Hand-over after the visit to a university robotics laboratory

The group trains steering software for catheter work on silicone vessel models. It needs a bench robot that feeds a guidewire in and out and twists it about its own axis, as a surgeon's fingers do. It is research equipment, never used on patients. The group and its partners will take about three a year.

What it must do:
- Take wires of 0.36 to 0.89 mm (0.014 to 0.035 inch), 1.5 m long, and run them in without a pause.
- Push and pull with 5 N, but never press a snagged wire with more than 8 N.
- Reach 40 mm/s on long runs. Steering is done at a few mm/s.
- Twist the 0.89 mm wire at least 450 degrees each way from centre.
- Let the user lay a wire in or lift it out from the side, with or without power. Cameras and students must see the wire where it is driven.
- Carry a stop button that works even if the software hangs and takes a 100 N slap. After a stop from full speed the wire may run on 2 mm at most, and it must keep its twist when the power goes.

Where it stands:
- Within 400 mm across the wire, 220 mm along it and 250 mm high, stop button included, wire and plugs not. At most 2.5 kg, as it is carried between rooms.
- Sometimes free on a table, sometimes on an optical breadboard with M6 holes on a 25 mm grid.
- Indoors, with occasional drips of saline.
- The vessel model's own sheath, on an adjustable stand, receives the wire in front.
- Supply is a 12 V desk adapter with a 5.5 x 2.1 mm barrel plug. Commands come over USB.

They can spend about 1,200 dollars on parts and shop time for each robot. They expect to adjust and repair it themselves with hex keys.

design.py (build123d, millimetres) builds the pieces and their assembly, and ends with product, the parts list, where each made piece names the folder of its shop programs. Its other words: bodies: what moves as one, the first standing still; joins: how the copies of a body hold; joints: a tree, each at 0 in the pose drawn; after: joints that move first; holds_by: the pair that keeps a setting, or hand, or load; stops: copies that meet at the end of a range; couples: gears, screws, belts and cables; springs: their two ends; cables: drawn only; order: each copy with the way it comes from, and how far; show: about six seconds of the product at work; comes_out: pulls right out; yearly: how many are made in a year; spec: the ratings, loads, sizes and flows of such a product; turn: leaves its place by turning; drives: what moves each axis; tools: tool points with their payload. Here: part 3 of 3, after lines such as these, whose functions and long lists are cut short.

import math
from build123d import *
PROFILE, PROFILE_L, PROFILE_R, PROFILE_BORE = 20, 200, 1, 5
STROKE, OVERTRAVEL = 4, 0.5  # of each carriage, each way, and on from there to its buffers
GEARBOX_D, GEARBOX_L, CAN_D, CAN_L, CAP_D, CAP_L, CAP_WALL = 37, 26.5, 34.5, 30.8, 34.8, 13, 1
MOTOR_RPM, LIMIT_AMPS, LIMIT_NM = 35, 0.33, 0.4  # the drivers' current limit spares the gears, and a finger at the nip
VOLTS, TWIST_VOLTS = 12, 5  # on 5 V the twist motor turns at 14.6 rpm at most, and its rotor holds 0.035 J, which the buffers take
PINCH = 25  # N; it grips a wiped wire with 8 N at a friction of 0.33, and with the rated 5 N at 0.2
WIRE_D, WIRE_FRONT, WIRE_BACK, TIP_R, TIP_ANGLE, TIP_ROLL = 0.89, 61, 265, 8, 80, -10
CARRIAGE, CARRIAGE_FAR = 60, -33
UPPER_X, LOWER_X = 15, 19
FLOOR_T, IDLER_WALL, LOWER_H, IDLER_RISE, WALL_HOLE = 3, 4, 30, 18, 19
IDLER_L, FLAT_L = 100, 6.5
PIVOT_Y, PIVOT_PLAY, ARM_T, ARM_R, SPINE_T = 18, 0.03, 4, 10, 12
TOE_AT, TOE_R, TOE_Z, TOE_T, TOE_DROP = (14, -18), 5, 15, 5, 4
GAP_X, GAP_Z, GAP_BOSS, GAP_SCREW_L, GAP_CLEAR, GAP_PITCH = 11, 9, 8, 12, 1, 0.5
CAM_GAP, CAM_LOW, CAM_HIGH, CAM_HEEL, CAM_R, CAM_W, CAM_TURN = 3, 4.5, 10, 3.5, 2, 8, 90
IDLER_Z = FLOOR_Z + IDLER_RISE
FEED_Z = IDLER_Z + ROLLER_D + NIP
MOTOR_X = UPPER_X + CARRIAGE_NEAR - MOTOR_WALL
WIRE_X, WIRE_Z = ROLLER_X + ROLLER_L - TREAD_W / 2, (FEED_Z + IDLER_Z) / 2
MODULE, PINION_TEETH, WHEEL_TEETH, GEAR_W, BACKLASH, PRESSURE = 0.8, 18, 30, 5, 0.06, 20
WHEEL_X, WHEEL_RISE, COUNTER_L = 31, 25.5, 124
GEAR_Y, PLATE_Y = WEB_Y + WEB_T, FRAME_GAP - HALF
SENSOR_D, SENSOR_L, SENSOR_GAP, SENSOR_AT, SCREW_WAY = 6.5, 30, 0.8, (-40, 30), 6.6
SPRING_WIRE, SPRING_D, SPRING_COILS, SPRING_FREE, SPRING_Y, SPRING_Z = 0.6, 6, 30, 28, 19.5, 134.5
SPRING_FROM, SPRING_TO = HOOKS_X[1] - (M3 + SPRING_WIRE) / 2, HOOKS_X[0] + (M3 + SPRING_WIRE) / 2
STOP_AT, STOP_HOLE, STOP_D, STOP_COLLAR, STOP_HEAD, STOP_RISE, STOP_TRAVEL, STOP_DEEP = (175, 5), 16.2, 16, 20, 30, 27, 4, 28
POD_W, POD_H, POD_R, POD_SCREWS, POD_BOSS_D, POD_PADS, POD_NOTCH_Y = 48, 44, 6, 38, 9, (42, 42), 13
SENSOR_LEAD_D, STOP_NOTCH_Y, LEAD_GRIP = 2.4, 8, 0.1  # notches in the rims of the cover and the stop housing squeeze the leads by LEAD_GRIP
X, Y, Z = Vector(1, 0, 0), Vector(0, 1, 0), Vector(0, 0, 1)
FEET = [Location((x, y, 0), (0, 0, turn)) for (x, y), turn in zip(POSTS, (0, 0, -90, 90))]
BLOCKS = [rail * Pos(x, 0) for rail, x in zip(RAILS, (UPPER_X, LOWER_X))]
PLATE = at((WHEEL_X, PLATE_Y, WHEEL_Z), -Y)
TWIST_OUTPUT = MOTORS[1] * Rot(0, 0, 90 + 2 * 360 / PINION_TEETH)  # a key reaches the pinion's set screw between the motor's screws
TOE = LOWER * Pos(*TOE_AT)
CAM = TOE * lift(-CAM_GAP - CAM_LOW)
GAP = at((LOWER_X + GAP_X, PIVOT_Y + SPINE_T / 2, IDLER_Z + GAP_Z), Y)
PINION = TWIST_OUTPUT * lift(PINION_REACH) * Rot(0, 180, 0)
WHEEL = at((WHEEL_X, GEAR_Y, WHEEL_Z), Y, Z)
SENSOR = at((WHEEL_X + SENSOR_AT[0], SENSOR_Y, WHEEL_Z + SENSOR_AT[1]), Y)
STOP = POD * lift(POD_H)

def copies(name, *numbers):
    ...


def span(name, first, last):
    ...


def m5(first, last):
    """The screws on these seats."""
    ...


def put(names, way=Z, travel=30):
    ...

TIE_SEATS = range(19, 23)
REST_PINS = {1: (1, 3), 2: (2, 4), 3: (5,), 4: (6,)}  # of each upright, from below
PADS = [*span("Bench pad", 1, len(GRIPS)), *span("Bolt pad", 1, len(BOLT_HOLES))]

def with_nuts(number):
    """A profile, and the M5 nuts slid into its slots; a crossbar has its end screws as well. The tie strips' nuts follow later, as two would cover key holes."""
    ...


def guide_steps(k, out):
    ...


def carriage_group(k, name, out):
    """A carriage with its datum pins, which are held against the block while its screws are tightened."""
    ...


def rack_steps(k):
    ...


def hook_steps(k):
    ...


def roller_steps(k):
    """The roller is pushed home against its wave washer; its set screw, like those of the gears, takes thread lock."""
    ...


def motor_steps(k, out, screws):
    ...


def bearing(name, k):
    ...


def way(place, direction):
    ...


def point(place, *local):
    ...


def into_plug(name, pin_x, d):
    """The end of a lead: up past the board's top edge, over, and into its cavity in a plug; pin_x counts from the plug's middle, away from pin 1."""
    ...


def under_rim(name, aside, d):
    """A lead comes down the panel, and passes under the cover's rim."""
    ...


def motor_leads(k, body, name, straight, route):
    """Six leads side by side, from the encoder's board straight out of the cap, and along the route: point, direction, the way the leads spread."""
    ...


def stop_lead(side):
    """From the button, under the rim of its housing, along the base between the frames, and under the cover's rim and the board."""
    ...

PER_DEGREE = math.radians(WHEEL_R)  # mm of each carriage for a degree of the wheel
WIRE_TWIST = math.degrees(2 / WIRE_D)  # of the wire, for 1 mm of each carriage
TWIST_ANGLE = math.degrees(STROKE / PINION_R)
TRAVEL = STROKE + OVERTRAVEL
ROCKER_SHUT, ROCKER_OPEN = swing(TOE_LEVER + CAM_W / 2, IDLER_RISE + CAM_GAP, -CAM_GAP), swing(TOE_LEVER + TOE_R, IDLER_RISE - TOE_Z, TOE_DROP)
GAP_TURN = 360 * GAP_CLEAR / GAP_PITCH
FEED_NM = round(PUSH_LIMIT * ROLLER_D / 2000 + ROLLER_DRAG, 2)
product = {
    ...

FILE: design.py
    "joints": [
        {"name": "twist", "type": "hinge", "on": "frame", "moves": "twist pinion", "at": list(TWIST_OUTPUT.position), "axis": list(-Y), "range": [-TWIST_ANGLE, TWIST_ANGLE]},
        {"name": "wheel", "type": "hinge", "on": "frame", "moves": "twist wheel", "at": list(PLATE.position), "axis": list(Y), "range": [-TRAVEL / PER_DEGREE, TRAVEL / PER_DEGREE]},
        {"name": "upper slide", "type": "slide", "on": "frame", "moves": "upper carriage", "at": list(BLOCKS[0].position), "axis": list(X), "range": [-TRAVEL, TRAVEL]},
        {"name": "lower slide", "type": "slide", "on": "frame", "moves": "lower carriage", "at": list(BLOCKS[1].position), "axis": list(X), "range": [-TRAVEL, TRAVEL]},
        {"name": "feed", "type": "hinge", "on": "upper carriage", "moves": "feed roller", "at": [MOTOR_X, 0, FEED_Z], "axis": list(-X)},
        {"name": "pinch", "type": "hinge", "on": "lower carriage", "moves": "idler rocker", "at": [LOWER_X, PIVOT_Y, IDLER_Z], "axis": list(X), "range": [ROCKER_SHUT, ROCKER_OPEN]},
        {"name": "release", "type": "hinge", "on": "idler rocker", "moves": "release lever", "at": list(CAM.position), "axis": list(-Y), "range": [0, CAM_TURN],
         "after": {"pinch": ROCKER_OPEN}, "holds_by": ["Friction washer-1", "Eye bolt-1"]},
        {"name": "gap", "type": "screw", "on": "idler rocker", "moves": "gap screw", "at": list(GAP.position), "axis": list(Y), "pitch": GAP_PITCH, "range": [-360 * GAP_SCREW_L / GAP_PITCH, GAP_TURN], "comes_out": True},
        {"name": "idler", "type": "hinge", "on": "idler rocker", "moves": "idler roller", "at": [LOWER_X, 0, IDLER_Z], "axis": list(X)},
        {"name": "wire", "type": "turn-slide", "on": "frame", "moves": "guidewire", "at": [WIRE_X, 0, WIRE_Z], "axis": list(-Y), "range": {"slide": [-40, WIRE_BACK + 10], "turn": [-STROKE * WIRE_TWIST, STROKE * WIRE_TWIST]}, "comes_out": True},
        {"name": "stop", "type": "slide", "on": "frame", "moves": "stop button", "at": list(STOP.position), "axis": list(-Z), "range": [0, STOP_TRAVEL]},
    ],
    "stops": [
        *[{"joint": joint, "at": end, "between": [f"Buffer-{k}", f"Stop pin-{k}"]} for first, joint in ((1, "upper slide"), (3, "lower slide")) for k, end in enumerate((TRAVEL, -TRAVEL), first)],
        {"joint": "pinch", "at": ROCKER_SHUT, "between": ["Release lever-1", "Lower carriage-1"]},
        {"joint": "pinch", "at": ROCKER_OPEN, "between": ["Idler rocker-1", "Lower carriage-1"]},
        *[{"joint": "release", "at": end, "between": ["Release lever-1", "Eye bolt-1"]} for end in (0, CAM_TURN)],
        {"joint": "gap", "at": GAP_TURN, "between": ["Gap screw-1", "Lower carriage-1"]},
    ],
    "couples": [
        {"follows": "wheel", "drive": "twist", "ratio": PINION_TEETH / WHEEL_TEETH, "between": ["Wheel-1", "Pinion-1"]},
        {"follows": "upper slide", "drive": "wheel", "ratio": PER_DEGREE, "between": ["Rack-1", "Wheel-1"]},
        {"follows": "lower slide", "drive": "wheel", "ratio": -PER_DEGREE, "between": ["Rack-2", "Wheel-1"]},
        {"follows": "wire.slide", "drive": "feed", "between": ["Guidewire-1", "Tread-1"], "friction": True},
        {"follows": "idler", "drive": "wire.slide", "between": ["Tread-2", "Guidewire-1"], "friction": True},
        {"follows": "wire.turn", "drive": "upper slide", "ratio": -WIRE_TWIST, "between": ["Guidewire-1", "Tread-1"], "friction": True},  # both treads roll it
    ],
    "springs": [
        {"copy": "Preload spring-1", "from": ["lower carriage", [SPRING_FROM, SPRING_Y, SPRING_Z]], "to": ["upper carriage", [SPRING_TO, SPRING_Y, SPRING_Z]]},
        {"copy": "Pinch spring-1", "from": ["lower carriage", list(point(TOE, 0, 0, FLOOR_T))], "to": ["idler rocker", list(point(TOE, 0, 0, TOE_Z))]},
    ],
    "drives": [
        {"joint": "feed", "by": ["Gearbox-1", "Motor shaft-1"], "rated": FEED_NM, "peak": LIMIT_NM, "speed": 6 * MOTOR_RPM, "brake": False},  # as trimmed, and with the trimmer at its top
        {"joint": "twist", "by": ["Gearbox-2", "Motor shaft-2"], "rated": LIMIT_NM, "peak": LIMIT_NM, "speed": 6 * MOTOR_RPM * TWIST_VOLTS / VOLTS, "brake": False},
    ],
    "tools": [{"on": "Tread-1", "at": [WIRE_X, 0, WIRE_Z], "payload_kg": 0.5}],
    # Rails:  12 V, up to 0.8 A from a desk supply, by barrel socket J1, fuse F1 (1.1 A) and diode D1; it feeds the Nano and the home sensor.
    #         RUN, 12 V, 0.5 A: the same after the stop button; it feeds the coil of relay K1 (12 mA), and VM through diode D5, so that no back EMF holds the relay in.
    #         VM, 12 V, 0.5 A: the feed bridge and converter U3.  Suppressor D2 takes the braking energy below 17 V.
    #         VT, 5 V, 0.33 A from U3: the twist bridge.  Suppressor D3 takes the braking energy below 8 V.
    #         5 V, 20 mA from the Nano's regulator: both encoders.  3.3 V from the Nano, divided to 0.83 V by R6 and R7: the bridges' current reference, the feed's through trimmer RV1.
    # Feed motor (2 A at stall, limited to 0.33 A at most): bridge U1, one pole of K1, red and black leads, plug J3.  Its encoder: inputs 2 and 4, the other four leads of J3.
    # Twist motor (0.7 A at stall on 5 V, limited to 0.33 A): bridge U2, the other pole of K1, red and black leads, plug J4.  Its encoder: inputs 3 and 7, the other four leads of J4.
    # Home sensor (10 mA): input 11, three-core cable, plug J5.
    # Stop button (opening contact, 5 A): between 12 V and RUN, two red leads, plug J2; input A2 reads RUN.  When it opens, or the supply fails, K1 (2 A) drops within 5 ms,
    #         takes both motors off their bridges and shorts them: from 55 mm/s the wire runs on 1.2 mm, from 12 mm/s 0.3 mm.  There are no friction brakes and no fan.
    "cables": [
        *motor_leads(0, "upper carriage", "feed", GEAR_Y + 1, [((-27, 64, 152), (-0.15, 1, -0.1), (0, 0.1, 1)), ((-44, 88, 128), (-0.4, 0, -1), (0.65, 0.7, -0.3)), ((-51, 75, 98), (0, -0.5, -1), (1, 0, 0))]),
        *motor_leads(1, "frame", "twist", CAP_D / 2 + 3, [((12, 114, 104), (0, 0, -1), (1, 0, 0)), ((5, 104, 87), (-0.6, -1, 0), (0.85, -0.5, 0)), ((-16, 79, 95), (-0.6, -1, 0), (0.85, -0.5, 0))]),
        *[stop_lead(side) for side in (-1, 1)],
        {"d": SENSOR_LEAD_D, "finish": "black rubber", "through": [
            ["frame", list(point(SENSOR, 0, 0, SENSOR_L)), list(Y)], ["frame", [-21, 90, 155], [-0.5, 0.3, -1]], ["frame", [-34, 78, 106], [-0.1, -0.5, -1]],
            *under_rim("home", 0, SENSOR_LEAD_D), *into_plug("home", 0, SENSOR_LEAD_D)]},
    ],

    "order": [
        {"group": "upper beam", "steps": [  # each rail is clocked parallel to its crossbar's side before its screws are tightened
            *with_nuts(6), *guide_steps(1, -Z), carriage_group(1, "Upper carriage-1", Z), put("@carriage 1", -Z), put(span("Roof screw", 1, 4), -Z), *hook_steps(1), *motor_steps(1, X, "Motor screw"),
            put("Thrust washer-1", X), put("Wave washer-1", X), *roller_steps(1)]},
        {"group": "rocker", "steps": [{"put": ["Idler rocker-1"]}, put("Insert-7"), put("Insert-10", Y), put("Gap screw-1", -Y), put(bearing("Idler", 1), X), put(bearing("Idler", 2), -X)]},
        {"group": "lower beam", "steps": [
            *with_nuts(5), *guide_steps(2, Z), put("Backing plate-1"), carriage_group(2, "Lower carriage-1", -Z), put("@carriage 2"), put(span("Floor washer", 1, 4), Z, 40), put(span("Floor screw", 1, 4), Z, 45),
            put("Pinch spring-1"), put("@rocker", Z, 45), put("Wave washer-3", Z, 45), put("Pivot pin-1", X, CARRIAGE + 5),
            put("Eye bolt-1", -Z, 35), put("Lock nut-1"), put("Release lever-1", (-X - Z).normalized(), 15), put("Friction washer-1", -Z, 10), put("Lever pin-1", -Y, 15), *hook_steps(2),
            put("Idler shaft-1", X, IDLER_L), put("Idler sleeve-1", -X), put("Wave washer-2", -X), put("E-clip-1", -Y, 15), put("Idler sleeve-2", X), *roller_steps(2)]},
        {"group": "twist drive", "steps": [  # all its teeth are meshed here, on the bench, with both racks at mid stroke
            {"put": ["Bearing housing-1"]}, put(span("Stop pin", 1, 4), Y), put(bearing("Counter", 1), -Y), put(bearing("Counter", 2), Y), put("Twist plate-1", -Y),
            put("Countershaft-1", Y, COUNTER_L), put("Shim ring-1", Y, COUNTER_L), put("E-clip-2", X, 20), *motor_steps(2, -Y, "Housing screw"),
            put("Wheel-1", -Y), put("Gear set screw-2", way(WHEEL, Y), 15), put("Thrust washer-2", -Y), put("Pinion-1", -Y), put("Gear set screw-1", way(PINION, Y), 15),
            *rack_steps(1), *rack_steps(2)]},
        {"group": "board", "steps": [{"put": ["Controller board-1"]}, put([*span("Motor socket", 1, 2), "Sensor socket-1", "Stop socket-1"], Y)]},
        {"group": "controller", "steps": [
            {"put": ["Control panel-1"]}, put(span("Standoff", 1, 4), Y), put(span("Standoff screw", 1, 4), -Y), put("@board", Y), put(span("Board screw", 1, 4), Y)]},
        {"group": "stop", "steps": [
            {"put": ["Stop housing-1"]}, put(span("Insert", 8, 9), -Z), put(["Stop button body-1", "Stop button head-1"]), put("Stop button nut-1", -Z, POD_H), put("Stop button contacts-1", -Z, POD_H)]},
        *[{"group": f"post {k}", "steps": [*with_nuts(k), put(f"Rest pin-{REST_PINS[k][0]}", X if k % 2 else -X), put(f"Foot-{k}", -Z, 40), put(m5(22 + k, 22 + k), way(FEET[k - 1], -Y))]} for k in range(1, 5)],
        {"group": "guide", "steps": [{"put": ["Wire guide-1"]}, put(span("Guide pin", 1, 2))]},
        {"group": "rear frame", "steps": [  # the uprights slide up over the end screws' heads as far as their rest pins; the screws are then tightened through the key holes
            *with_nuts(7), put("@twist drive", Z, 80), put(m5(27, 28), -Y), put("@controller", Y, COUNTER_L), put(m5(29, 30), Y), put("@guide"), put(m5(31, 31)),
            put(["@post 3"], -Z, PROFILE_L), put(["@post 4"], -Z, PROFILE_L), put(span("Gusset", 5, 6), Y), put(m5(13, 18), Y)]},
        {"group": "rig", "steps": [
            {"put": ["@lower beam"]}, put("@post 1", -Z, PROFILE_L), put("@post 2", -Z, PROFILE_L), put(span("Gusset", 1, 2), -Y), put(m5(1, 6), -Y),
            put("Rest pin-3", X), put("Rest pin-4", -X), put("@upper beam", Z, 90), put(span("Gusset", 3, 4), -Y), put(m5(7, 12), -Y),
            put("@rear frame", Y, 80), put(copies("Slot nut", *TIE_SEATS)), put("Tie strip-1", -X), put([*m5(19, 19), *m5(21, 21)], -X), put("Tie strip-2", X), put([*m5(20, 20), *m5(22, 22)], X),
            put("Home flag-1"), put(span("Rack screw", 1, 4), Y, 45), put("Home sensor-1", Y, 40), put("Sensor set screw-1"),
            put("Preload spring-1", -X, 60)]},  # hooked over its two posts once the racks hold the carriages
        {"group": "base", "steps": [{"put": ["Base sheet-1"]}, put("@stop"), put(span("Base screw", 1, 2), -Z), put(PADS, -Z)]},
        {"put": ["@base"]}, put(span("Foot pad", 1, 4)), put("@rig"),
        put([*span("Motor plug", 1, 2), "Sensor plug-1", "Stop plug-1"], Y, 20), put("Board cover-1", Y, 40), put(span("Cover screw", 1, 2), Y, 40), put("Guidewire-1", -Y, WIRE_BACK + 40),
    ],
    "show": [
        {"move": {"feed": 200}, "seconds": 1.2}, {"move": {"twist": 0.9 * TWIST_ANGLE}, "seconds": 0.9}, {"move": {"twist": -0.9 * TWIST_ANGLE}, "seconds": 1.6},
        {"move": {"feed": 360, "twist": 0}, "seconds": 1.1}, {"move": {"feed": 0}, "seconds": 1.8},
    ],
    "spec": {
        "grams": 2400,
        "volts": VOLTS, "watts": 10,
        "loads": [{"on": "Roller core-1", "newtons": PINCH, "way": list(Z)}, {"on": "Roller core-2", "newtons": PINCH, "way": list(-Z)},  # the pinch
                  {"on": "Stop button body-1", "newtons": 100, "way": list(-Z)}],  # a slap on the button
    },
}
